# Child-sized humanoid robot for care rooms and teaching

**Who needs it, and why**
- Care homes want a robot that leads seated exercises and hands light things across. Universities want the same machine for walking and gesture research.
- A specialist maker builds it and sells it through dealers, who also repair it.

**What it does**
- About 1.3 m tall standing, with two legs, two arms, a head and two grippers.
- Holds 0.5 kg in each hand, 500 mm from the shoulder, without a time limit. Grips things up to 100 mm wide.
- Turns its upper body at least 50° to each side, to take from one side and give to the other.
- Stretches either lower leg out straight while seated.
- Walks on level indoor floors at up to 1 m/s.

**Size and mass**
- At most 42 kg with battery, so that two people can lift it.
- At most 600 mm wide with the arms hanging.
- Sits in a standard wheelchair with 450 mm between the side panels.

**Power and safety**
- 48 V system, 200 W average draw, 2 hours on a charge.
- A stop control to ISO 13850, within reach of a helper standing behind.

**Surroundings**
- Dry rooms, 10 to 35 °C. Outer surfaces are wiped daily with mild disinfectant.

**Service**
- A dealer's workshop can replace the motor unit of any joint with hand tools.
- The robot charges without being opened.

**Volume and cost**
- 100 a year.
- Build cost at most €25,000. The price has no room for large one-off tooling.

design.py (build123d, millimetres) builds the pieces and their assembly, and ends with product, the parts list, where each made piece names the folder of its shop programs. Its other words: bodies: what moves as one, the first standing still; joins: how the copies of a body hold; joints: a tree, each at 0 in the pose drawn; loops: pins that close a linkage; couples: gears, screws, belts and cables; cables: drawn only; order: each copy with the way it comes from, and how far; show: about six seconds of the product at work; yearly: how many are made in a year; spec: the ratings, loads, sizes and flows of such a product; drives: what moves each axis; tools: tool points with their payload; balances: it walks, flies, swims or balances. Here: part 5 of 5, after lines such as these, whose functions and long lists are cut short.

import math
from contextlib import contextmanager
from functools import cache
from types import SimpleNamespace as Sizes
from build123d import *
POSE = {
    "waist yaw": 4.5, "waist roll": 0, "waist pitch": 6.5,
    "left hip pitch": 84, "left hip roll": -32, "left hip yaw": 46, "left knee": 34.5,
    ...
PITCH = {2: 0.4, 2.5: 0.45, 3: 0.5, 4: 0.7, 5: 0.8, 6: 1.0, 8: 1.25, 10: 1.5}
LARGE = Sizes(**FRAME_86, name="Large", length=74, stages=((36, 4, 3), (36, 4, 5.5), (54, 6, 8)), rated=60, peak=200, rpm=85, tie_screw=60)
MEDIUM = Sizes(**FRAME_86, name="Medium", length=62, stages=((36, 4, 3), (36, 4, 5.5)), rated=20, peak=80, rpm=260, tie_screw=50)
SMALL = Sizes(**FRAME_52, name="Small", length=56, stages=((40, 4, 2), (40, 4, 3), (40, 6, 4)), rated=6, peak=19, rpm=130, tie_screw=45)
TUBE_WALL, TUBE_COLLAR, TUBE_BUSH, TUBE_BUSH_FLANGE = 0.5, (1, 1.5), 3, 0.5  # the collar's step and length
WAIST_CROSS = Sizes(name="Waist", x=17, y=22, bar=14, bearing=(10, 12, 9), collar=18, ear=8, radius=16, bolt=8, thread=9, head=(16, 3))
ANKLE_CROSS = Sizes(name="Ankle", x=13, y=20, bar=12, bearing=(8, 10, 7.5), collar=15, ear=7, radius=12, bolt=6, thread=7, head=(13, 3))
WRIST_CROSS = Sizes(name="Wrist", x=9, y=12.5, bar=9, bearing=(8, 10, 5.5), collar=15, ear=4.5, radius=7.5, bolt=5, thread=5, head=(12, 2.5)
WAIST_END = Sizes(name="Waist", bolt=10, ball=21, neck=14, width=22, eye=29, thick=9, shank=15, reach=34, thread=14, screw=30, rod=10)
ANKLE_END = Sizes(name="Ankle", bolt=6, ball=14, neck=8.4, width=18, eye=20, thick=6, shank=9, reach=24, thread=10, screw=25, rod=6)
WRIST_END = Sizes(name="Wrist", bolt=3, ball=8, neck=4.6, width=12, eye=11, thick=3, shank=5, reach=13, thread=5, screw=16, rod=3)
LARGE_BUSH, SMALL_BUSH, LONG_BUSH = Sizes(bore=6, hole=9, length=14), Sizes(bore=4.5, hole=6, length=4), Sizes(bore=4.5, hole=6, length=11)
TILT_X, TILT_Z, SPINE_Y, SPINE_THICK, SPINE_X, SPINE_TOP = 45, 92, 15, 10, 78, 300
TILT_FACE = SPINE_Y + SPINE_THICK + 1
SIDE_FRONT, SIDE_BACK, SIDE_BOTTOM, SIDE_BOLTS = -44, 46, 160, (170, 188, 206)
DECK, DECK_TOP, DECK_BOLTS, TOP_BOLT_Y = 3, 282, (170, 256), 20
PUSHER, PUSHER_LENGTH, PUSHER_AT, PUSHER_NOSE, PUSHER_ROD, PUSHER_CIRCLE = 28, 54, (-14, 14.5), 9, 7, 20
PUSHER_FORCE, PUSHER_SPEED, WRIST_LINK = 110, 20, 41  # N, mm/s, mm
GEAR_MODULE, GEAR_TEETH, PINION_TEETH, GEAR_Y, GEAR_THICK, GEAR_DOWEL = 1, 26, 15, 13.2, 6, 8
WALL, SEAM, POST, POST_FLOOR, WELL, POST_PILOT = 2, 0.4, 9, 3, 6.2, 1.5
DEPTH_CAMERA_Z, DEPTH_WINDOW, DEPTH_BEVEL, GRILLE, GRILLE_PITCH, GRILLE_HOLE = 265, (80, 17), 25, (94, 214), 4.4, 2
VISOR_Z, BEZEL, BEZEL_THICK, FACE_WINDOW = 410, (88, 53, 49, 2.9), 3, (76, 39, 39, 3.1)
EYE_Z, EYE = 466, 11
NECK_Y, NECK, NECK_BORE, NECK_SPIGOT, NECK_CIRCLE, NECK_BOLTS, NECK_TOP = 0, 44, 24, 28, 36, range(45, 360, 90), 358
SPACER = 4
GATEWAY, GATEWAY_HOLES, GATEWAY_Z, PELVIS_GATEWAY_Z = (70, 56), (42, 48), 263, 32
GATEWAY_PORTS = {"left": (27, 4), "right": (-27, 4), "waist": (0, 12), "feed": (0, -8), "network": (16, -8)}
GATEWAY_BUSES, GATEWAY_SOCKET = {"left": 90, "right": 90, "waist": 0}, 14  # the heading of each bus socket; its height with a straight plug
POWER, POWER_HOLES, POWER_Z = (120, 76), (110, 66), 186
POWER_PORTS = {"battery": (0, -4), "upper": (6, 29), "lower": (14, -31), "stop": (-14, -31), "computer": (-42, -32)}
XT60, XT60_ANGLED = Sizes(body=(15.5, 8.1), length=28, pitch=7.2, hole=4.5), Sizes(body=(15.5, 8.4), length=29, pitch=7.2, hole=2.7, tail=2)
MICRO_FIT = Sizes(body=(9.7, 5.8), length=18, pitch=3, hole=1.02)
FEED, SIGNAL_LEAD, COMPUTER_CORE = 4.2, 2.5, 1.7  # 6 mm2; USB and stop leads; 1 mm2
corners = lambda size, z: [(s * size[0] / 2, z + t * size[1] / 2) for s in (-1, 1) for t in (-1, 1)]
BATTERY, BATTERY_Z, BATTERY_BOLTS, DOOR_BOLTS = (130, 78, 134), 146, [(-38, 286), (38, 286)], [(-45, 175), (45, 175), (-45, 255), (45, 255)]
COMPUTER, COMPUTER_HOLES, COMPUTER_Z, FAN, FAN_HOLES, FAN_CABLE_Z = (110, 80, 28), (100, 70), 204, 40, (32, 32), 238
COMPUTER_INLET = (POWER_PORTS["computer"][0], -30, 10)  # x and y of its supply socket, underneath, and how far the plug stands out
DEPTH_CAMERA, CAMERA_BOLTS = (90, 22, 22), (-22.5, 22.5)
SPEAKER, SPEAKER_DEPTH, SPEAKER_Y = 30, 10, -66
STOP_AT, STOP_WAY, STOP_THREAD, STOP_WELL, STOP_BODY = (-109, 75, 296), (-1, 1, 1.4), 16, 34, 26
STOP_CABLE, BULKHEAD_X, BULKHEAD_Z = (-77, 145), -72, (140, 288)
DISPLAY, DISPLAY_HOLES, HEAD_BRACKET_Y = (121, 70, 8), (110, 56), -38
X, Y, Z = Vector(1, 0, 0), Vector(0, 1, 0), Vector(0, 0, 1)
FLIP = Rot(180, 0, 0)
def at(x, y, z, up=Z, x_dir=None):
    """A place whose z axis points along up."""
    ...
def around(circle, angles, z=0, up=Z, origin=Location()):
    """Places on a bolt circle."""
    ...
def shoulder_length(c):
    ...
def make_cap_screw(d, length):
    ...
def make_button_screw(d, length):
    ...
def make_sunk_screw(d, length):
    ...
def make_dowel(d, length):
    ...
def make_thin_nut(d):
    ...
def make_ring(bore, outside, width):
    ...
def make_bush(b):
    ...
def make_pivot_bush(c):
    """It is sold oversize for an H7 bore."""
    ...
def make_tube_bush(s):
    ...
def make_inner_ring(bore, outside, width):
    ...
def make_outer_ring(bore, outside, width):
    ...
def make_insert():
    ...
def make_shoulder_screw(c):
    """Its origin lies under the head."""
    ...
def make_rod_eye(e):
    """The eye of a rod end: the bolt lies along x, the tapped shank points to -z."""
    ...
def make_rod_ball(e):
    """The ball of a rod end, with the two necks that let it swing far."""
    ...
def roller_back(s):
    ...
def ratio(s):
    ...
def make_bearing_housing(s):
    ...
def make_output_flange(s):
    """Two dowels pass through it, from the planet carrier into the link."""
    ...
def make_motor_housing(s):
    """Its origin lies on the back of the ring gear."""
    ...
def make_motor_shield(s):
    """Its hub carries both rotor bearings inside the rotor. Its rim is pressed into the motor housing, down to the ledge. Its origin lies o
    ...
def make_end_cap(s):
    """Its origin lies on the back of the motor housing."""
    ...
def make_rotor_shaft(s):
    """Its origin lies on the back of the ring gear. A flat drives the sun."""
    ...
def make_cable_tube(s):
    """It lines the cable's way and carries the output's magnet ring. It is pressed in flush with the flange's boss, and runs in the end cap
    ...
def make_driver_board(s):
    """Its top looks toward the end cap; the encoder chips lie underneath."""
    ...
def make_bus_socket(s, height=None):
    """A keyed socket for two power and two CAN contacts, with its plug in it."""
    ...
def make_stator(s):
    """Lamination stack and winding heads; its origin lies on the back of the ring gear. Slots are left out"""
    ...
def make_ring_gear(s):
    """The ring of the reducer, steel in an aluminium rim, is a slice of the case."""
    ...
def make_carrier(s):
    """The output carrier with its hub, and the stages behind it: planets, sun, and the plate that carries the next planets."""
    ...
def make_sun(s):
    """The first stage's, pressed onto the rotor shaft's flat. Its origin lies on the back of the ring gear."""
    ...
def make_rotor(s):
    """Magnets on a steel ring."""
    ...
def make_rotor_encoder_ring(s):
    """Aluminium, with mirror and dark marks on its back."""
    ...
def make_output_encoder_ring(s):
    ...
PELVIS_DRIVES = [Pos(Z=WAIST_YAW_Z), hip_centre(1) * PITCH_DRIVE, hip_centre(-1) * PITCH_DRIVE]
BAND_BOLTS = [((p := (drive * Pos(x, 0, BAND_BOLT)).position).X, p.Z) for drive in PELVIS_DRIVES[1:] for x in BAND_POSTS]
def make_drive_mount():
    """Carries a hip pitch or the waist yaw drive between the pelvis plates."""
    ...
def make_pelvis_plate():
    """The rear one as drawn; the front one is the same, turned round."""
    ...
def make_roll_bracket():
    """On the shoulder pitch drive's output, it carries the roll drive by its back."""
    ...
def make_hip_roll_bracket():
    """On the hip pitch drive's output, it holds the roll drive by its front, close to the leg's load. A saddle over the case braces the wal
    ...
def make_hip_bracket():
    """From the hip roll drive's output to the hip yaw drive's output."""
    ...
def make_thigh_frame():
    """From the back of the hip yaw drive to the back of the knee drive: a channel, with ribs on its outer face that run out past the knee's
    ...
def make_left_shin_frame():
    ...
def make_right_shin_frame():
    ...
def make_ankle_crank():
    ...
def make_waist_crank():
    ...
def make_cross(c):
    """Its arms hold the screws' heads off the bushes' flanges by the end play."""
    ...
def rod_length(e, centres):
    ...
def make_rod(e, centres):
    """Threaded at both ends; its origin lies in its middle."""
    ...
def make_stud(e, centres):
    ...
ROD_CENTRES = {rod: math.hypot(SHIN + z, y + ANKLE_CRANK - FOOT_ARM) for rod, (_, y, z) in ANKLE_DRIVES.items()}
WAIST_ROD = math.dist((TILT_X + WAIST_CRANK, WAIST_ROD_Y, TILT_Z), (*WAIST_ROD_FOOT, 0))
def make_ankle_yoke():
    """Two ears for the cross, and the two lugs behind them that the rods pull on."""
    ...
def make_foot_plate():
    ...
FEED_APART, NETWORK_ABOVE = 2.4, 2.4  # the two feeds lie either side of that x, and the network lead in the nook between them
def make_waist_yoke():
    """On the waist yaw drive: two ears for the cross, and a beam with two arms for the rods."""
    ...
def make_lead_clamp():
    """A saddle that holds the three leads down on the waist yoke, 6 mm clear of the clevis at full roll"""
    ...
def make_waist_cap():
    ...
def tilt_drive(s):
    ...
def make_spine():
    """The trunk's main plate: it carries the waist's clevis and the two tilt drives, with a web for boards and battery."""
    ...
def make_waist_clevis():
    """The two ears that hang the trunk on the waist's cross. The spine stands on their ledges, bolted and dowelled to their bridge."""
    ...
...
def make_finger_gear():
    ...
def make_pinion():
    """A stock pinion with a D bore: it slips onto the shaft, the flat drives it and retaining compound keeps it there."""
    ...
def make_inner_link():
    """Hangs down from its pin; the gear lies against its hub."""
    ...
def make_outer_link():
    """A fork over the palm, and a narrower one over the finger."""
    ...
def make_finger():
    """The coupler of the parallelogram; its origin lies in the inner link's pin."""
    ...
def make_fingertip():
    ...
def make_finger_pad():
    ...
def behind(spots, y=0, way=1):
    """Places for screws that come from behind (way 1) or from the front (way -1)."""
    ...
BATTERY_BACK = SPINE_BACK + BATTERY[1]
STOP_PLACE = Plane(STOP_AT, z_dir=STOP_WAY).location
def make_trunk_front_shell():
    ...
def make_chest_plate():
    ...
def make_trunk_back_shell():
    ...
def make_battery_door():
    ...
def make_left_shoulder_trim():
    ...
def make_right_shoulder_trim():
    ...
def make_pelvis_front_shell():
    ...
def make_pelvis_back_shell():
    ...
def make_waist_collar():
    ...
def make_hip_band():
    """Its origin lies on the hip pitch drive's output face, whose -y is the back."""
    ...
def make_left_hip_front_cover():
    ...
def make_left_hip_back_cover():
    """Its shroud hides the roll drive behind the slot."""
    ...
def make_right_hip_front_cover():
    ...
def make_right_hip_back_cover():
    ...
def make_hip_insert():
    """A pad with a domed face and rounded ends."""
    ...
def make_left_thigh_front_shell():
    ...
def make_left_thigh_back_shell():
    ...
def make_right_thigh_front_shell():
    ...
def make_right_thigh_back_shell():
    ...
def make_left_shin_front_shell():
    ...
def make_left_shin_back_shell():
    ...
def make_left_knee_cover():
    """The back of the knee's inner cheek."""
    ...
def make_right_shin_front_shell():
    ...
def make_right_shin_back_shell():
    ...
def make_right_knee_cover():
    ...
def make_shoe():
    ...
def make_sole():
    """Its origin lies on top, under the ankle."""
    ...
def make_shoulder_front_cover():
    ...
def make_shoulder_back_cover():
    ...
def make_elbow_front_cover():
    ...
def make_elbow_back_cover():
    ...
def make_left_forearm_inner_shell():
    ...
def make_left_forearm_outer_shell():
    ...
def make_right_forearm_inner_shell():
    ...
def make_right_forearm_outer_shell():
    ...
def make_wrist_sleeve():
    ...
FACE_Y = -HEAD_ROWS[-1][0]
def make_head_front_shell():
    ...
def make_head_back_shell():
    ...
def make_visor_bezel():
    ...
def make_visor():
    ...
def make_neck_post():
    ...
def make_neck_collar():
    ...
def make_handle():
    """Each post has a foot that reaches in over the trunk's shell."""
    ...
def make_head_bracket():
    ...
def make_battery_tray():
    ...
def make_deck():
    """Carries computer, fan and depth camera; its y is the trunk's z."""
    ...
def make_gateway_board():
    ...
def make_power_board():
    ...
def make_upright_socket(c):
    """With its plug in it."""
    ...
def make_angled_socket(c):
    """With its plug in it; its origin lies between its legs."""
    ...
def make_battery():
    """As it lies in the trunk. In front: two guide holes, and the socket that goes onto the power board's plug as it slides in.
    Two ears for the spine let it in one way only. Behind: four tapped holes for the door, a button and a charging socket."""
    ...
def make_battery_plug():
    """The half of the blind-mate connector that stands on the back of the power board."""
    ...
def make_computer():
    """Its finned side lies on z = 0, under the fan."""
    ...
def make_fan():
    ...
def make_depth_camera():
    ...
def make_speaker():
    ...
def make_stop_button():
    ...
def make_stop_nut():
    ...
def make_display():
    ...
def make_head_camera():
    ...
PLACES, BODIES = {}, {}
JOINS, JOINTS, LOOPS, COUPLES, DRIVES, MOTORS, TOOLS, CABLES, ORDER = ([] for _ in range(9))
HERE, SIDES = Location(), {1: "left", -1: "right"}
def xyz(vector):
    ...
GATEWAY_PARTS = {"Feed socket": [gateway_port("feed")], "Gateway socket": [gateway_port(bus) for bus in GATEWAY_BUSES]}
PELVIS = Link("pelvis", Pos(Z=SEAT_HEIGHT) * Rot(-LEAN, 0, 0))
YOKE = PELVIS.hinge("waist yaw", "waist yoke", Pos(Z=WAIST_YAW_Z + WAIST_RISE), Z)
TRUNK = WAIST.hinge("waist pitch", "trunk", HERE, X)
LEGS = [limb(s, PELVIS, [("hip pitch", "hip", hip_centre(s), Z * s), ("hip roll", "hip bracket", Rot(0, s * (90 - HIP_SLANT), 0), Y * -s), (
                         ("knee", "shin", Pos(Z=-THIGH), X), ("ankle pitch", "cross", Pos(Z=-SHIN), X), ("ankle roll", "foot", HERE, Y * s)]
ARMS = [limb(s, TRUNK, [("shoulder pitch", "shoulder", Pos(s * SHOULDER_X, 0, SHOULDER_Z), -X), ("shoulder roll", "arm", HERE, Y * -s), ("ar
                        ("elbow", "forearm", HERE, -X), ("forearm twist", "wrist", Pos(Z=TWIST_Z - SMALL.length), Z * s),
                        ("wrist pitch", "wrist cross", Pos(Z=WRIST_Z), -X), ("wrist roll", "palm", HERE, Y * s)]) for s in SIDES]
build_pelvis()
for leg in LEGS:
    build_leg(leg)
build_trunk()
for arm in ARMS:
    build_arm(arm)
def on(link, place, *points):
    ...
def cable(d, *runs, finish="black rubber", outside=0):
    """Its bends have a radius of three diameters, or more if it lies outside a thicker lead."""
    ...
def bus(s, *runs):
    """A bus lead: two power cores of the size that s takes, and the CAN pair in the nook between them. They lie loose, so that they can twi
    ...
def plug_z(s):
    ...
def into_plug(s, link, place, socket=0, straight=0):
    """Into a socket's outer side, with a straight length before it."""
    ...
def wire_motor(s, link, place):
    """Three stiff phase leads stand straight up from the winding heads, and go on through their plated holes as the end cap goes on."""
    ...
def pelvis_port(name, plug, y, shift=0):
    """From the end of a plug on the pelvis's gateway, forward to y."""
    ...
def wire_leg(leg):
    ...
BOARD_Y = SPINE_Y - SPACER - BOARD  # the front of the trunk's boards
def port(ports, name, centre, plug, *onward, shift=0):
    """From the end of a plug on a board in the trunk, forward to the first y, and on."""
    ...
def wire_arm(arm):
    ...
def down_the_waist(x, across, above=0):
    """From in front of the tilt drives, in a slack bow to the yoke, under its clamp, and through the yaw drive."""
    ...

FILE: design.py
def wire_trunk():
    computer_top, computer_bottom, computer_y = COMPUTER_Z + COMPUTER[1] / 2, COMPUTER_Z - COMPUTER[1] / 2, SIDE_FRONT + COMPUTER[2] / 2 + 4
    (upper_x, upper_z), feed_z, lying = POWER_PORTS["upper"], GATEWAY_Z + GATEWAY_PORTS["feed"][1], BOARD_Y - XT60_ANGLED.body[1] / 2
    inlet_x, inlet_y, inlet = COMPUTER_INLET
    for pole, finish in ((-1, "red rubber"), (1, "black rubber")):
        shift, wider = pole * XT60.pitch / 2, pole * FEED_APART
        x, y, z = -42 - wider, -34.5 - wider, POWER_Z + upper_z - shift  # a loop over the computer, long enough to draw either plug
        cable(FEED, port(GATEWAY_PORTS, "feed", GATEWAY_Z, XT60.length, y, (x, y, feed_z), (x, lying, feed_z), (x, lying, z), (upper_x - XT60_ANGLED.length, lying, z), shift=shift), finish=finish)
        cable(FEED, port(POWER_PORTS, "lower", POWER_Z, XT60.length, -64, shift=shift), down_the_waist(shift, wider), pelvis_port("feed", XT60.length, -0.9, shift)[::-1], finish=finish)
        shift = pole * MICRO_FIT.pitch / 2
        x, z = inlet_x + shift, computer_bottom - inlet
        cable(COMPUTER_CORE, port(POWER_PORTS, "computer", POWER_Z, MICRO_FIT.length, -14, (x, -19, z - 11), (x, inlet_y, z - 11), (x, inlet_y, z), shift=shift), finish=finish)
    cable(SIGNAL_LEAD, on(TRUNK, HERE, (24, computer_y, computer_bottom), (24, computer_y, 150), (24, -59, 150)), down_the_waist(0, 0, NETWORK_ABOVE),
          on(PELVIS, HERE, (0, NETWORK_ABOVE - 0.9, 33), (16, 30, 26)), pelvis_port("network", 0, 42)[::-1], finish="white rubber", outside=5)
    bus(MEDIUM, pelvis_port("waist", GATEWAY_SOCKET, 38), into_plug(MEDIUM, PELVIS, PELVIS_DRIVES[0], 0, 9))
    tilt_y = TILT_FACE + plug_z(MEDIUM)
    bus(MEDIUM, port(GATEWAY_PORTS, "waist", GATEWAY_Z, GATEWAY_SOCKET, -15, (62, -6, 226), (62, -6, 147), (TILT_X - 12, tilt_y, 147)), into_plug(MEDIUM, TRUNK, tilt_drive(1), 1, 9))
    bus(MEDIUM, into_plug(MEDIUM, TRUNK, tilt_drive(1), 0, 9)[::-1], into_plug(MEDIUM, TRUNK, tilt_drive(-1), 1, 9))
    cable(SIGNAL_LEAD, port(GATEWAY_PORTS, "network", GATEWAY_Z, 0, computer_y, (GATEWAY_PORTS["network"][0], computer_y, computer_top)))
    (x, z), stop_x = STOP_CABLE, POWER_PORTS["stop"][0]  # behind the spine it hangs in a loop, so that the back shell can come off
    cable(SIGNAL_LEAD, port(POWER_PORTS, "stop", POWER_Z, 0, -8, (stop_x - 14, -8, z - 2), (x, -8, z), (x, 50, z), (-88, 90, 170), (-89, 54, 205), (-89, 56, 240)),
          on(TRUNK, STOP_PLACE, (0, 0, -STOP_BODY - 10), (0, 0, -STOP_BODY)))
    camera_y, fan_y = SIDE_FRONT - DECK - DEPTH_CAMERA[2] / 2, SIDE_FRONT - DECK - 5
    cable(SIGNAL_LEAD, on(TRUNK, HERE, (DEPTH_CAMERA[0] / 2, camera_y, DEPTH_CAMERA_Z), (61, camera_y, DEPTH_CAMERA_Z), (61, -32, 260), (44, -32, 260), (44, -32, computer_top)))
    for pole, finish in ((1, "red rubber"), (-1, "black rubber")):
        cable(1.4, on(TRUNK, HERE, (pole, fan_y, COMPUTER_Z + FAN / 2), (pole, fan_y, FAN_CABLE_Z), (pole, SIDE_FRONT + 9, FAN_CABLE_Z)), finish=finish)
        for s in SIDES:
            x, y = s * (GRILLE[0] + pole), pole - 22
            cable(1.4, on(TRUNK, HERE, (x, SPEAKER_Y + SPEAKER_DEPTH, GRILLE[1]), (x, -46, GRILLE[1]), (x, -46, 184), (x, y, 184), (s * COMPUTER[0] / 2, y, 184)), finish=finish)
    for socket, x, z, y in ((10, -4, VISOR_Z, HEAD_BRACKET_Y), (21, 4, EYE_Z, FACE_Y + WALL + 6)):
        cable(3, on(TRUNK, HERE, (socket, computer_y, computer_top), (socket, computer_y, 276), (x, NECK_Y - 3, 294), (x, NECK_Y - 3, z), (x, y, z)))


for leg, arm in zip(LEGS, ARMS):
    wire_leg(leg)
    wire_arm(arm)
wire_trunk()
for motor in MOTORS:
    wire_motor(*motor)


def both(**angles):
    """The same angles on both sides."""
    return {f"{side} {joint.replace('_', ' ')}": angle for joint, angle in angles.items() for side in SIDES.values()}


def reach(seconds, *goals):
    """A move to angles that count from standing upright."""
    return {"move": {joint: round(angle - POSE.get(joint, 0), 1) for goal in goals for joint, angle in goal.items()}, "seconds": seconds}


SHOW = [
    reach(1.3, {"waist yaw": 35, "waist pitch": 22}, both(shoulder_pitch=45, shoulder_roll=14, arm_yaw=0, elbow=40, forearm_twist=0, wrist_roll=0, grip=60)),
    reach(0.7, both(grip=12, wrist_pitch=15)),
    reach(1.4, {"waist yaw": -35, "waist pitch": 8, "waist roll": -6}, both(shoulder_pitch=80, shoulder_roll=25, arm_yaw=20, elbow=55, forearm_twist=70, wrist_pitch=-15)),
    reach(1.2, {"waist yaw": 0, "waist roll": 0, "left knee": 5, "left ankle pitch": -18, "left ankle roll": 8, "left hip roll": -20, "left hip yaw": 35, "left hip pitch": 95}, both(grip=60, shoulder_pitch=120, elbow=30)),
    reach(1.2, {joint: POSE[joint] for joint in POSE if joint.startswith("left") and joint.split()[1] in ("hip", "knee", "ankle")},
          {"right knee": 5, "right ankle pitch": -18, "right ankle roll": 8, "right hip roll": -20, "right hip yaw": 45, "right hip pitch": 95}, both(shoulder_pitch=60, shoulder_roll=50, elbow=70, wrist_pitch=0)),
    reach(1.2, POSE),
]


# ================================================================ what the pieces are
HOUSING, FRAME, BRIGHT = ("aluminium 6061-T6", "#1c1c1f anodised aluminium"), ("aluminium 7075-T6", "#1c1c1f anodised aluminium"), ("aluminium 7075-T6", "aluminium")
TUBE, SHEET_METAL, COATED = ("stainless steel 316", "stainless steel"), ("aluminium 5052-H32", "aluminium"), ("aluminium 7075-T6", "#f2f2f5 paint")
STEEL, STAINLESS, RUBBER, PCB = ("alloy steel 42CrMo4", "blackened steel"), ("stainless steel 303", "stainless steel"), ("rubber", "#2b2b2d rubber"), ("FR4", "green plastic")
WHITE, GREY, RED, SMOKED = ("PA12", "#f2f2f5 paint"), ("PA12", "#7d8085 paint"), ("PA12", "#c0202c paint"), ("PC", "#08080a plastic")
BARE, DARK = ("aluminium 6061-T6", "aluminium"), "black plastic"
# With 90% through the gears, the 86 frame's motor gives 1.4 N m rated and 5.6 peak (17 and 66 kPa in its air gap), and 41 V at the drives' top speed.
# The 52 frame's gives 0.2 and 0.6 N m (15 and 46 kPa), and 42 V.
MOTOR_86 = "frameless brushless motor 72 x 18, 48 V, 0.095 N m/A, 15 A rated, 60 A peak, with thermistor"
MOTOR_52 = "frameless brushless motor 41 x 12, 48 V, 0.085 N m/A, 2.5 A rated, 8 A peak, with thermistor"
LINEAR_ACTUATOR = "linear servo actuator with lead screw, encoder and CAN driver, 48 V 0.5 A, 110 N, 30 mm stroke"
# Through 26:15 and 95%, the gripper's servo gives 2.05 N m rated and 3.8 peak at the knuckles.
GRIPPER_SERVO = "brushless bus servo 46 x 28 x 32 with steel gears, encoder and CAN driver, 48 V 0.5 A, 1.25 N m rated, 2.3 N m peak"
MIXED_SOCKET = "Datamate Mix-Tek keyed socket, 2 power contacts of 40 A and 2 CAN contacts"
STOP_SWITCH = "latching emergency stop switch 16 mm, normally closed, 60 V 1 A"


def made(kind, *names):
    return {name: {"folder": name.lower().replace(" ", "_"), "material": kind[0], "finish": kind[1]} for name in names}


def bought(name, grams, finish="steel", threads=()):
    return {"bought": name, "grams": grams, "finish": finish, **({"threads": threads} if threads else {})}


def bush(b, grams):
    return {**bought(f"rubber cable bush, bore {b.bore}, for a hole of {b.hole}", grams, "black rubber"), "material": "rubber"}


def pivot_bush(c, grams):
    return bought("flanged plain bush, steel-backed PTFE, {} x {} x {}".format(*c.bearing), grams)


def tube_bush(s, grams):
    return bought(f"flanged polymer plain bush {s.tube} x {s.tube_bush[0]} x {TUBE_BUSH}", grams, DARK)


def thread(d, place, depth):
    return {"male": False, "d": d, "pitch": PITCH.get(d, 1), "from": xyz(place.position), "to": xyz((place * Pos(Z=-depth)).position)}


def reducer(s):
    return f"planetary reducer {ratio(s):.3g}:1, {len(s.stages)} stages, module {s.module}, case-hardened, {s.case} mm, {s.peak} N m peak"


def carrier_threads(s):
    return [thread(s.carrier_bolt, p, s.hub + s.cheek - 0.3) for p in around(s.carrier_circle, s.carrier_bolts, roller_back(s) + s.hub)]


def rod_end(e):
    return f"wide-angle rod end M{e.rod}, {e.bolt} mm bore"


def pivot_screw(c, grams):
    return bought(f"low-head shoulder screw {c.bearing[0]} x {shoulder_length(c):g}, M{c.bolt}, hardened", grams, threads=[{**thread(c.bolt, Pos(Z=-shoulder_length(c)), c.thread), "male": True}])


def fastener(name):
    """Screws from M4 up are of class 12.9, and dowels are hardened; the small button heads on the covers are stainless."""
    kind, size = name.rsplit(" ", 1)
    standard = {"Cap screw": "ISO4762", "Button screw": "ISO7380", "Sunk screw": "ISO10642", "Dowel": "ISO2338", "Lock nut": "ISO4035"}.get(kind)
    return standard and {"bought": f"{standard} {size}", **({"finish": "stainless steel"} if kind == "Button screw" and size[1] in "23" else {})}


def copies(name, piece):
    return [place * piece for place in PLACES[name]]


PIECES = {
    **made(HOUSING, "Bearing housing 86", "Motor housing 86", "End cap 86", "Bearing housing 52", "Motor housing 52", "End cap 52"),
    **made(BARE, "Motor shield 86", "Motor shield 52"),
    **made(FRAME, "Output flange 86", "Output flange 52", "Drive mount", "Pelvis plate", "Hip roll bracket", "Hip bracket", "Thigh frame", "Left shin frame", "Right shin frame",
           "Ankle crank", "Ankle yoke", "Foot plate", "Waist yoke", "Waist crank", "Waist clevis", "Spine", "Shoulder plate", "Top plate", "Arm bracket", "Elbow bracket",
           "Forearm bracket", "Wrist frame", "Palm", "Palm lid", "Inner link", "Finger"),
    **made(PCB, "Driver board 86", "Fused driver board 86", "Driver board 52", "Gateway board", "Power board"),
    **made(BRIGHT, "Rotor shaft 86", "Rotor shaft 52", "Roll bracket", "Waist cap", "Neck post", "Wrist plate", "Outer link",
           "Fingertip"),
    **made(TUBE, "Large cable tube", "Medium cable tube", "Small cable tube"),
    **made(COATED, "Handle"),
    **made(STEEL, "Waist cross", "Ankle cross", "Wrist cross"),
    **made(STAINLESS, "Waist rod", "Long ankle rod", "Short ankle rod", "Finger gear"),
    **made(SHEET_METAL, "Deck", "Battery tray", "Head bracket"),
    **made(RUBBER, "Sole", "Finger pad"),
    **made(WHITE, "Head front shell", "Head back shell", "Neck collar", "Chest plate", "Pelvis front shell", "Pelvis back shell", "Shoulder front cover",
           "Shoulder back cover", "Elbow front cover", "Elbow back cover", "Wrist sleeve", "Shoe",
           "Left hip back cover", "Right hip back cover", "Left thigh front shell", "Right thigh front shell", "Left thigh back shell",
           "Right thigh back shell", "Left shin front shell", "Right shin front shell", "Left shin back shell", "Right shin back shell", "Left knee cover",
           "Right knee cover", "Left forearm inner shell", "Right forearm inner shell", "Left forearm outer shell", "Right forearm outer shell"),
    **made(GREY, "Trunk front shell", "Trunk back shell", "Battery door", "Waist collar", "Hip band", "Left hip front cover", "Right hip front cover", "Visor bezel", "Lead clamp"),
    **made(RED, "Left shoulder trim", "Right shoulder trim", "Hip insert"),
    **made(SMOKED, "Visor"),
    "Stator 86": bought(MOTOR_86, 210, "copper"),
    "Rotor 86": bought(MOTOR_86, 66),
    "Rotor encoder ring 86": bought("reflective code ring for an optical absolute encoder, aluminium, 27 x 35", 2.1, "aluminium"),
    "Output encoder ring 86": bought("two-pole NdFeB magnet ring for an absolute encoder, 12 x 24 x 2", 5.1),
    "Tube bush 86": tube_bush(LARGE, 0.2),
    "Bus socket 86": bought(f"{MIXED_SOCKET}, with angled plug", 4, DARK),
    "Stator 52": bought(MOTOR_52, 68, "copper"),
    "Rotor 52": bought(MOTOR_52, 14),
    "Rotor encoder ring 52": bought("reflective code ring for an optical absolute encoder, aluminium, 19 x 26", 1.3, "aluminium"),
    "Output encoder ring 52": bought("two-pole NdFeB magnet ring for an absolute encoder, 7 x 16 x 2", 2.4),
    "Tube bush 52": tube_bush(SMALL, 0.1),
    "Bus socket 52": bought("XT30 (2+2) keyed socket, 2 power and 2 CAN contacts, 15 A, 30 A peak, with angled plug", 2.5, DARK),
    "Large ring gear": bought(reducer(LARGE), 220, "#1c1c1f anodised aluminium"),
    "Large planet carrier": bought(reducer(LARGE), 310, threads=carrier_threads(LARGE)),
    "Large sun gear": bought(reducer(LARGE), 5),
    "Medium ring gear": bought(reducer(MEDIUM), 110, "#1c1c1f anodised aluminium"),
    "Medium planet carrier": bought(reducer(MEDIUM), 175, threads=carrier_threads(MEDIUM)),
    "Medium sun gear": bought(reducer(MEDIUM), 5),
    "Small ring gear": bought(reducer(SMALL), 56, "#1c1c1f anodised aluminium"),
    "Small planet carrier": bought(reducer(SMALL), 68, threads=carrier_threads(SMALL)),
    "Small sun gear": bought(reducer(SMALL), 2),
    "Bearing CR45 inner ring": bought("crossed roller bearing 45 x 70 x 10, sealed, C0 11.3 kN", 55),
    "Bearing CR45 outer ring": bought("crossed roller bearing 45 x 70 x 10, sealed, C0 11.3 kN", 95),
    "Bearing CR30 inner ring": bought("crossed roller bearing 30 x 41 x 5, sealed", 7),
    "Bearing CR30 outer ring": bought("crossed roller bearing 30 x 41 x 5, sealed", 14),
    "Bearing 6701 inner ring": bought("ball bearing 6701-2RS, 12 x 18 x 4", 1),
    "Bearing 6701 outer ring": bought("ball bearing 6701-2RS, 12 x 18 x 4", 2.1),
    "Bearing 6703 inner ring": bought("ball bearing 6703-2RS, 17 x 23 x 4", 1.5),
    "Bearing 6703 outer ring": bought("ball bearing 6703-2RS, 17 x 23 x 4", 2.6),
    "Waist bush": pivot_bush(WAIST_CROSS, 3.5),
    "Waist pivot screw": pivot_screw(WAIST_CROSS, 14),
    "Waist rod eye": bought(rod_end(WAIST_END), 42, threads=[thread(WAIST_END.rod, Pos(Z=-WAIST_END.reach) * FLIP, WAIST_END.thread + 1)]),
    "Waist rod ball": bought(rod_end(WAIST_END), 28),
    "Ankle bush": pivot_bush(ANKLE_CROSS, 2.3),
    "Ankle pivot screw": pivot_screw(ANKLE_CROSS, 7.5),
    "Ankle rod eye": bought(rod_end(ANKLE_END), 14, threads=[thread(ANKLE_END.rod, Pos(Z=-ANKLE_END.reach) * FLIP, ANKLE_END.thread + 1)]),
    "Ankle rod ball": bought(rod_end(ANKLE_END), 9),
    "Wrist bush": pivot_bush(WRIST_CROSS, 1.9),
    "Wrist pivot screw": pivot_screw(WRIST_CROSS, 5.3),
    "Wrist rod eye": bought(rod_end(WRIST_END), 2, threads=[thread(WRIST_END.rod, Pos(Z=-WRIST_END.reach) * FLIP, WRIST_END.thread + 1)]),
    "Wrist rod ball": bought(rod_end(WRIST_END), 1.6),
    "Wrist rod": {"bought": f"ROD M{WRIST_END.rod}x{rod_length(WRIST_END, WRIST_LINK)}"},
    "Pusher": bought(LINEAR_ACTUATOR, 88, DARK, [thread(2.5, p, 6) for p in around(PUSHER_CIRCLE, range(45, 360, 90), 0, -Z)]),
    "Pusher rod": bought(LINEAR_ACTUATOR, 12, threads=[thread(WRIST_END.bolt, at(0, PUSHER_ROD / 2, 0, Y), PUSHER_ROD)]),
    "Gripper servo": bought(GRIPPER_SERVO, 95, DARK, [thread(2.5, at(x, y, 0, -Z), 6) for x, y in SERVO_BOLTS]),
    "Gripper servo shaft": bought(GRIPPER_SERVO, 3),
    "Pinion": bought(f"steel spur gear, module 1, {PINION_TEETH} teeth, 5 mm D bore", 7),
    "Battery": bought("lithium-ion battery 13S2P 21700, 48 V 9 Ah 60 A, with protection board, thermistor, fuse, blind-mate socket, on/off button and charging socket", 2300, DARK, [thread(3, p, 7) for p in behind(DOOR_BOLTS, BATTERY_BACK)]),
    "Battery plug": bought("blind-mate battery plug, two floating blades, 60 A", 8, "yellow plastic"),
    "Feed socket": bought("XT60 upright socket with plug, 30 A, 60 A peak", 7, "yellow plastic"),
    "Angled feed socket": bought("XT60PW angled socket with plug, 30 A, 60 A peak", 7.5, "yellow plastic"),
    "Gateway socket": bought(f"{MIXED_SOCKET}, with straight plug", 4, DARK),
    "Computer socket": bought("Micro-Fit upright socket with plug, 2 contacts, 8 A", 1, DARK),
    "Computer": bought("embedded x86 computer with heat sink and audio amplifier, 12 V 28 W", 330, "aluminium", [thread(3, Pos(*p), 7) for p in corners(COMPUTER_HOLES, 0)]),
    "Fan": bought("fan 40 x 10, 12 V 1 W", 14, DARK, [thread(3, Pos(x, y, 10), 10) for x, y in corners(FAN_HOLES, 0)]),
    "Depth camera": bought("stereo depth camera, USB 5 V 3 W", 70, DARK, [thread(3, at(x, 0, 0, -Z), 7) for x in CAMERA_BOLTS]),
    "Head camera": bought("camera module with two microphones, USB 5 V 1 W", 4, DARK),
    "Display": bought("5 inch display module, USB 5 V 2 W", 85, DARK, [thread(3, at(x, y, 0, -Z), 5) for x, y in corners(DISPLAY_HOLES, 0)]),
    "Loudspeaker": bought("loudspeaker 30 mm, 4 ohm 2 W", 11, DARK),
    "Stop button": bought(STOP_SWITCH, 16, "red plastic", [{**thread(STOP_THREAD, HERE, 12), "male": True}]),
    "Stop button nut": bought(STOP_SWITCH, 1, DARK, [thread(STOP_THREAD, Pos(Z=3), 3)]),
    "Spacer": bought("nylon spacer 3.2 x 6 x 4", 0.1, "white plastic"),
    "Large cable bush": bush(LARGE_BUSH, 0.8),
    "Small cable bush": bush(SMALL_BUSH, 0.1),
    "Long cable bush": bush(LONG_BUSH, 0.2),
    "Insert": {"bought": "INSERT M3x4"},
    **{name: fastener(name) for name in PLACES if " " in name and fastener(name)},
}

if __name__ == "__main__":
    assembly = Compound(children=[
        *copies("Bearing housing 86", make_bearing_housing(LARGE)),  # Bearing housing 86
        *copies("Motor housing 86", make_motor_housing(LARGE)),  # Motor housing 86
        *copies("Motor shield 86", make_motor_shield(LARGE)),  # Motor shield 86
        *copies("Rotor shaft 86", make_rotor_shaft(LARGE)),  # Rotor shaft 86
        *copies("End cap 86", make_end_cap(LARGE)),  # End cap 86
        *copies("Output flange 86", make_output_flange(LARGE)),  # Output flange 86

        *copies("Driver board 86", make_driver_board(LARGE)),  # Driver board 86
        *copies("Fused driver board 86", make_driver_board(LARGE)),  # Fused driver board 86
        *copies("Bearing housing 52", make_bearing_housing(SMALL)),  # Bearing housing 52
        *copies("Motor housing 52", make_motor_housing(SMALL)),  # Motor housing 52
        *copies("Motor shield 52", make_motor_shield(SMALL)),  # Motor shield 52
        *copies("Rotor shaft 52", make_rotor_shaft(SMALL)),  # Rotor shaft 52
        *copies("End cap 52", make_end_cap(SMALL)),  # End cap 52
        *copies("Output flange 52", make_output_flange(SMALL)),  # Output flange 52
        *copies("Driver board 52", make_driver_board(SMALL)),  # Driver board 52
        *copies("Large cable tube", make_cable_tube(LARGE)),  # Large cable tube
        *copies("Medium cable tube", make_cable_tube(MEDIUM)),  # Medium cable tube
        *copies("Small cable tube", make_cable_tube(SMALL)),  # Small cable tube
        *copies("Drive mount", make_drive_mount()),  # Drive mount
        *copies("Pelvis plate", make_pelvis_plate()),  # Pelvis plate
        *copies("Hip roll bracket", make_hip_roll_bracket()),  # Hip roll bracket
        *copies("Hip bracket", make_hip_bracket()),  # Hip bracket
        *copies("Thigh frame", make_thigh_frame()),  # Thigh frame
        *copies("Left shin frame", make_left_shin_frame()),  # Left shin frame
        *copies("Right shin frame", make_right_shin_frame()),  # Right shin frame
        *copies("Ankle crank", make_ankle_crank()),  # Ankle crank
        *copies("Ankle yoke", make_ankle_yoke()),  # Ankle yoke
        *copies("Foot plate", make_foot_plate()),  # Foot plate
        *copies("Waist yoke", make_waist_yoke()),  # Waist yoke
        *copies("Waist crank", make_waist_crank()),  # Waist crank
        *copies("Waist clevis", make_waist_clevis()),  # Waist clevis
        *copies("Spine", make_spine()),  # Spine
        *copies("Shoulder plate", make_shoulder_plate()),  # Shoulder plate
        *copies("Top plate", make_top_plate()),  # Top plate
        *copies("Arm bracket", make_arm_bracket()),  # Arm bracket
        *copies("Elbow bracket", make_elbow_bracket()),  # Elbow bracket
        *copies("Forearm bracket", make_forearm_bracket()),  # Forearm bracket
        *copies("Wrist frame", make_wrist_frame()),  # Wrist frame
        *copies("Palm", make_palm()),  # Palm
        *copies("Palm lid", make_palm_lid()),  # Palm lid
        *copies("Inner link", make_inner_link()),  # Inner link
        *copies("Finger", make_finger()),  # Finger
        *copies("Roll bracket", make_roll_bracket()),  # Roll bracket
        *copies("Waist cap", make_waist_cap()),  # Waist cap
        *copies("Neck post", make_neck_post()),  # Neck post
        *copies("Wrist plate", make_wrist_plate()),  # Wrist plate
        *copies("Outer link", make_outer_link()),  # Outer link
        *copies("Fingertip", make_fingertip()),  # Fingertip
        *copies("Handle", make_handle()),  # Handle
        *copies("Waist cross", make_cross(WAIST_CROSS)),  # Waist cross
        *copies("Ankle cross", make_cross(ANKLE_CROSS)),  # Ankle cross
        *copies("Wrist cross", make_cross(WRIST_CROSS)),  # Wrist cross
        *copies("Waist rod", make_rod(WAIST_END, WAIST_ROD)),  # Waist rod
        *copies("Long ankle rod", make_rod(ANKLE_END, ROD_CENTRES["Long"])),  # Long ankle rod
        *copies("Short ankle rod", make_rod(ANKLE_END, ROD_CENTRES["Short"])),  # Short ankle rod
        *copies("Finger gear", make_finger_gear()),  # Finger gear
        *copies("Deck", make_deck()),  # Deck
        *copies("Battery tray", make_battery_tray()),  # Battery tray
        *copies("Head bracket", make_head_bracket()),  # Head bracket
        *copies("Gateway board", make_gateway_board()),  # Gateway board
        *copies("Power board", make_power_board()),  # Power board
        *copies("Sole", make_sole()),  # Sole
        *copies("Finger pad", make_finger_pad()),  # Finger pad
        *copies("Head front shell", make_head_front_shell()),  # Head front shell
        *copies("Head back shell", make_head_back_shell()),  # Head back shell
        *copies("Neck collar", make_neck_collar()),  # Neck collar
        *copies("Chest plate", make_chest_plate()),  # Chest plate
        *copies("Pelvis front shell", make_pelvis_front_shell()),  # Pelvis front shell
        *copies("Pelvis back shell", make_pelvis_back_shell()),  # Pelvis back shell
        *copies("Shoulder front cover", make_shoulder_front_cover()),  # Shoulder front cover
        *copies("Shoulder back cover", make_shoulder_back_cover()),  # Shoulder back cover
        *copies("Elbow front cover", make_elbow_front_cover()),  # Elbow front cover
        *copies("Elbow back cover", make_elbow_back_cover()),  # Elbow back cover
        *copies("Wrist sleeve", make_wrist_sleeve()),  # Wrist sleeve
        *copies("Shoe", make_shoe()),  # Shoe
        *copies("Left hip front cover", make_left_hip_front_cover()),  # Left hip front cover
        *copies("Right hip front cover", make_right_hip_front_cover()),  # Right hip front cover
        *copies("Left hip back cover", make_left_hip_back_cover()),  # Left hip back cover
        *copies("Right hip back cover", make_right_hip_back_cover()),  # Right hip back cover
        *copies("Left thigh front shell", make_left_thigh_front_shell()),  # Left thigh front shell
        *copies("Right thigh front shell", make_right_thigh_front_shell()),  # Right thigh front shell
        *copies("Left thigh back shell", make_left_thigh_back_shell()),  # Left thigh back shell
        *copies("Right thigh back shell", make_right_thigh_back_shell()),  # Right thigh back shell
        *copies("Left shin front shell", make_left_shin_front_shell()),  # Left shin front shell
        *copies("Right shin front shell", make_right_shin_front_shell()),  # Right shin front shell
        *copies("Left shin back shell", make_left_shin_back_shell()),  # Left shin back shell
        *copies("Right shin back shell", make_right_shin_back_shell()),  # Right shin back shell
        *copies("Left knee cover", make_left_knee_cover()),  # Left knee cover
        *copies("Right knee cover", make_right_knee_cover()),  # Right knee cover
        *copies("Left forearm inner shell", make_left_forearm_inner_shell()),  # Left forearm inner shell
        *copies("Right forearm inner shell", make_right_forearm_inner_shell()),  # Right forearm inner shell
        *copies("Left forearm outer shell", make_left_forearm_outer_shell()),  # Left forearm outer shell
        *copies("Right forearm outer shell", make_right_forearm_outer_shell()),  # Right forearm outer shell
        *copies("Trunk front shell", make_trunk_front_shell()),  # Trunk front shell
        *copies("Trunk back shell", make_trunk_back_shell()),  # Trunk back shell
        *copies("Battery door", make_battery_door()),  # Battery door
        *copies("Waist collar", make_waist_collar()),  # Waist collar
        *copies("Lead clamp", make_lead_clamp()),  # Lead clamp
        *copies("Hip band", make_hip_band()),  # Hip band
        *copies("Visor bezel", make_visor_bezel()),  # Visor bezel
        *copies("Left shoulder trim", make_left_shoulder_trim()),  # Left shoulder trim
        *copies("Right shoulder trim", make_right_shoulder_trim()),  # Right shoulder trim
        *copies("Hip insert", make_hip_insert()),  # Hip insert
        *copies("Visor", make_visor()),  # Visor
        *copies("Stator 86", make_stator(LARGE)),  # Stator 86
        *copies("Rotor 86", make_rotor(LARGE)),  # Rotor 86
        *copies("Rotor encoder ring 86", make_rotor_encoder_ring(LARGE)),  # Rotor encoder ring 86
        *copies("Output encoder ring 86", make_output_encoder_ring(LARGE)),  # Output encoder ring 86
        *copies("Bus socket 86", make_bus_socket(LARGE)),  # Bus socket 86
        *copies("Tube bush 86", make_tube_bush(LARGE)),  # Tube bush 86
        *copies("Stator 52", make_stator(SMALL)),  # Stator 52
        *copies("Rotor 52", make_rotor(SMALL)),  # Rotor 52
        *copies("Rotor encoder ring 52", make_rotor_encoder_ring(SMALL)),  # Rotor encoder ring 52
        *copies("Output encoder ring 52", make_output_encoder_ring(SMALL)),  # Output encoder ring 52
        *copies("Bus socket 52", make_bus_socket(SMALL)),  # Bus socket 52
        *copies("Tube bush 52", make_tube_bush(SMALL)),  # Tube bush 52
        *copies("Large ring gear", make_ring_gear(LARGE)),  # Large ring gear
        *copies("Large planet carrier", make_carrier(LARGE)),  # Large planet carrier
        *copies("Large sun gear", make_sun(LARGE)),  # Large sun gear
        *copies("Medium ring gear", make_ring_gear(MEDIUM)),  # Medium ring gear
        *copies("Medium planet carrier", make_carrier(MEDIUM)),  # Medium planet carrier
        *copies("Medium sun gear", make_sun(MEDIUM)),  # Medium sun gear
        *copies("Small ring gear", make_ring_gear(SMALL)),  # Small ring gear
        *copies("Small planet carrier", make_carrier(SMALL)),  # Small planet carrier
        *copies("Small sun gear", make_sun(SMALL)),  # Small sun gear
        *copies("Bearing CR45 inner ring", make_inner_ring(*LARGE.cross_roller)),  # Bearing CR45 inner ring
        *copies("Bearing CR45 outer ring", make_outer_ring(*LARGE.cross_roller)),  # Bearing CR45 outer ring
        *copies("Bearing CR30 inner ring", make_inner_ring(*SMALL.cross_roller)),  # Bearing CR30 inner ring
        *copies("Bearing CR30 outer ring", make_outer_ring(*SMALL.cross_roller)),  # Bearing CR30 outer ring
        *copies("Bearing 6701 inner ring", make_inner_ring(*SMALL.bearing)),  # Bearing 6701 inner ring
        *copies("Bearing 6701 outer ring", make_outer_ring(*SMALL.bearing)),  # Bearing 6701 outer ring
        *copies("Bearing 6703 inner ring", make_inner_ring(*LARGE.bearing)),  # Bearing 6703 inner ring
        *copies("Bearing 6703 outer ring", make_outer_ring(*LARGE.bearing)),  # Bearing 6703 outer ring
        *copies("Waist pivot screw", make_shoulder_screw(WAIST_CROSS)),  # Waist pivot screw
        *copies("Waist bush", make_pivot_bush(WAIST_CROSS)),  # Waist bush
        *copies("Waist rod eye", make_rod_eye(WAIST_END)),  # Waist rod eye
        *copies("Waist rod ball", make_rod_ball(WAIST_END)),  # Waist rod ball
        *copies("Ankle pivot screw", make_shoulder_screw(ANKLE_CROSS)),  # Ankle pivot screw
        *copies("Ankle bush", make_pivot_bush(ANKLE_CROSS)),  # Ankle bush
        *copies("Ankle rod eye", make_rod_eye(ANKLE_END)),  # Ankle rod eye
        *copies("Ankle rod ball", make_rod_ball(ANKLE_END)),  # Ankle rod ball
        *copies("Wrist pivot screw", make_shoulder_screw(WRIST_CROSS)),  # Wrist pivot screw
        *copies("Wrist bush", make_pivot_bush(WRIST_CROSS)),  # Wrist bush
        *copies("Wrist rod eye", make_rod_eye(WRIST_END)),  # Wrist rod eye
        *copies("Wrist rod ball", make_rod_ball(WRIST_END)),  # Wrist rod ball
        *copies("Wrist rod", make_stud(WRIST_END, WRIST_LINK)),  # Wrist rod
        *copies("Pusher", make_pusher_case()),  # Pusher
        *copies("Pusher rod", make_pusher_rod()),  # Pusher rod
        *copies("Gripper servo", make_servo_case()),  # Gripper servo
        *copies("Gripper servo shaft", make_servo_shaft()),  # Gripper servo shaft
        *copies("Pinion", make_pinion()),  # Pinion
        *copies("Battery", make_battery()),  # Battery
        *copies("Battery plug", make_battery_plug()),  # Battery plug
        *copies("Feed socket", make_upright_socket(XT60)),  # Feed socket
        *copies("Angled feed socket", make_angled_socket(XT60_ANGLED)),  # Angled feed socket
        *copies("Gateway socket", make_bus_socket(LARGE, GATEWAY_SOCKET)),  # Gateway socket
        *copies("Computer socket", make_upright_socket(MICRO_FIT)),  # Computer socket
        *copies("Computer", make_computer()),  # Computer
        *copies("Fan", make_fan()),  # Fan
        *copies("Depth camera", make_depth_camera()),  # Depth camera
        *copies("Head camera", make_head_camera()),  # Head camera
        *copies("Display", make_display()),  # Display
        *copies("Loudspeaker", make_speaker()),  # Loudspeaker
        *copies("Stop button", make_stop_button()),  # Stop button
        *copies("Stop button nut", make_stop_nut()),  # Stop button nut
        *copies("Spacer", make_ring(3.2, 6, SPACER)),  # Spacer
        *copies("Large cable bush", make_bush(LARGE_BUSH)),  # Large cable bush
        *copies("Small cable bush", make_bush(SMALL_BUSH)),  # Small cable bush
        *copies("Long cable bush", make_bush(LONG_BUSH)),  # Long cable bush
        *copies("Insert", make_insert()),  # Insert
        *copies("Button screw M2.5x8", make_button_screw(2.5, 8)),  # Button screw M2.5x8
        *copies("Button screw M3x6", make_button_screw(3, 6)),  # Button screw M3x6
        *copies("Button screw M3x8", make_button_screw(3, 8)),  # Button screw M3x8
        *copies("Button screw M3x10", make_button_screw(3, 10)),  # Button screw M3x10
        *copies("Button screw M3x14", make_button_screw(3, 14)),  # Button screw M3x14
        *copies("Button screw M3x16", make_button_screw(3, 16)),  # Button screw M3x16
        *copies("Button screw M4x10", make_button_screw(4, 10)),  # Button screw M4x10
        *copies("Button screw M4x12", make_button_screw(4, 12)),  # Button screw M4x12
        *copies("Button screw M4x14", make_button_screw(4, 14)),  # Button screw M4x14
        *copies("Button screw M4x16", make_button_screw(4, 16)),  # Button screw M4x16
        *copies("Button screw M6x20", make_button_screw(6, 20)),  # Button screw M6x20
        *copies("Button screw M6x25", make_button_screw(6, 25)),  # Button screw M6x25
        *copies("Button screw M10x30", make_button_screw(10, 30)),  # Button screw M10x30
        *copies("Button screw M10x35", make_button_screw(10, 35)),  # Button screw M10x35
        *copies("Cap screw M2x5", make_cap_screw(2, 5)),  # Cap screw M2x5
        *copies("Cap screw M2x8", make_cap_screw(2, 8)),  # Cap screw M2x8
        *copies("Cap screw M2.5x8", make_cap_screw(2.5, 8)),  # Cap screw M2.5x8
        *copies("Cap screw M2.5x10", make_cap_screw(2.5, 10)),  # Cap screw M2.5x10
        *copies("Cap screw M2.5x45", make_cap_screw(2.5, 45)),  # Cap screw M2.5x45
        *copies("Cap screw M3x10", make_cap_screw(3, 10)),  # Cap screw M3x10
        *copies("Cap screw M3x12", make_cap_screw(3, 12)),  # Cap screw M3x12
        *copies("Cap screw M3x30", make_cap_screw(3, 30)),  # Cap screw M3x30
        *copies("Cap screw M3x45", make_cap_screw(3, 45)),  # Cap screw M3x45
        *copies("Cap screw M3x50", make_cap_screw(3, 50)),  # Cap screw M3x50
        *copies("Cap screw M3x60", make_cap_screw(3, 60)),  # Cap screw M3x60
        *copies("Cap screw M4x12", make_cap_screw(4, 12)),  # Cap screw M4x12
        *copies("Cap screw M4x14", make_cap_screw(4, 14)),  # Cap screw M4x14
        *copies("Dowel 3x12", make_dowel(3, 12)),  # Dowel 3x12
        *copies("Dowel 3x16", make_dowel(3, 16)),  # Dowel 3x16
        *copies("Dowel 4x10", make_dowel(4, 10)),  # Dowel 4x10
        *copies("Dowel 4x12", make_dowel(4, 12)),  # Dowel 4x12
        *copies("Dowel 4x16", make_dowel(4, 16)),  # Dowel 4x16
        *copies("Dowel 4x20", make_dowel(4, 20)),  # Dowel 4x20
        *copies("Dowel 4x26", make_dowel(4, 26)),  # Dowel 4x26
        *copies("Dowel 4x32", make_dowel(4, 32)),  # Dowel 4x32
        *copies("Dowel 4x36", make_dowel(4, 36)),  # Dowel 4x36
        *copies("Dowel 5x10", make_dowel(5, 10)),  # Dowel 5x10
        *copies("Dowel 5x16", make_dowel(5, 16)),  # Dowel 5x16
        *copies("Dowel 6x24", make_dowel(6, 24)),  # Dowel 6x24
        *copies("Lock nut M3", make_thin_nut(3)),  # Lock nut M3
        *copies("Lock nut M6", make_thin_nut(6)),  # Lock nut M6
        *copies("Lock nut M10", make_thin_nut(10)),  # Lock nut M10
        *copies("Sunk screw M2.5x8", make_sunk_screw(2.5, 8)),  # Sunk screw M2.5x8
        *copies("Sunk screw M2.5x10", make_sunk_screw(2.5, 10)),  # Sunk screw M2.5x10
        *copies("Sunk screw M2.5x25", make_sunk_screw(2.5, 25)),  # Sunk screw M2.5x25
        *copies("Sunk screw M3x8", make_sunk_screw(3, 8)),  # Sunk screw M3x8
        *copies("Sunk screw M3x10", make_sunk_screw(3, 10)),  # Sunk screw M3x10
        *copies("Sunk screw M3x12", make_sunk_screw(3, 12)),  # Sunk screw M3x12
        *copies("Sunk screw M4x10", make_sunk_screw(4, 10)),  # Sunk screw M4x10
        *copies("Sunk screw M4x12", make_sunk_screw(4, 12)),  # Sunk screw M4x12
        *copies("Sunk screw M4x14", make_sunk_screw(4, 14)),  # Sunk screw M4x14
    ])

product = {
    "name": "Humanoid robot, 1.3 m, with two grippers",
    "yearly": 100,
    "pieces": PIECES,
    "bodies": BODIES,
    "joins": JOINS,  # every screw that goes into metal also has medium threadlocker, which is not listed as a join
    "joints": JOINTS,
    "loops": LOOPS,
    "couples": COUPLES,
    "drives": DRIVES,
    "tools": TOOLS,
    "balances": True,
    # Rails
    #   48 V: battery (13S, 9 Ah, 60 A, with its own on/off button) -> blind-mate plug -> power board: 40 A slow fuse, then the switch that the stop button opens
    #     -> two 6 mm2 leads to each gateway board -> a 30 A fuse for each of its three buses -> a 10 A fuse on the driver board of each knee and shoulder roll,
    #     where the thin leads and the 15 A sockets begin. Beyond it a leg draws 4 A at rated load, and an arm 7.5 A.
    #   12 V, 4 A: converter on the power board, ahead of that switch -> computer; the computer feeds the fan.
    #   5 V: the computer's USB ports -> depth camera, head camera with microphones, display. The gateways take only data from USB.
    #   3.3 V, 200 mA: made from the 48 V on each gateway and on each driver board.
    # Motors, each with its thermistor, optical rotor encoder and magnetic joint encoder on the driver board in its own end cap; no brakes. Their peaks (86 frame 60 A, 52 frame 8 A) flow only between
    #   board and winding. The bus carries the power: 14 A for an 86 drive at rated torque and top speed, 2 A for a 52. The drivers report what they draw,
    #   and the controller holds each bus to 30 A and the robot to 40 A, or either to 60 A for two seconds.
    # A bus lead is 48 V, ground and a CAN pair in FEP (200 C): 2.5 mm2 up to the last 86 drive, 1 mm2 to the 52 drives. It runs from socket to socket through the hollow shafts:
    #   pelvis gateway, left and right: hip pitch -> hip roll -> hip yaw -> knee -> short ankle drive -> long ankle drive;  waist: waist yaw.
    #   trunk gateway, left and right: shoulder pitch -> shoulder roll -> arm yaw -> elbow -> forearm twist -> two pushers -> gripper servo;  waist: both tilt drives.
    # Pushers and gripper servos have their own drivers. The inertial sensor is on the gateway board. The loudspeakers hang on the computer's amplifier.
    # Stop button: two cores to the power board, where it opens the enable line of the 48 V switch; the computer stays on.
    # Leads are threaded with bare contacts, then get their plug housings, and are sleeved and tied at each bracket; sleeves and ties are left out
    # The last socket of each chain holds a 120 ohm terminator, and each thermistor's leads run beside a phase lead; they are left out
    "cables": CABLES,
    "order": ORDER,
    "show": SHOW,
    "spec": {"grams": 33000, "volts": 48, "watts": 200, "run_hours": 2},
}
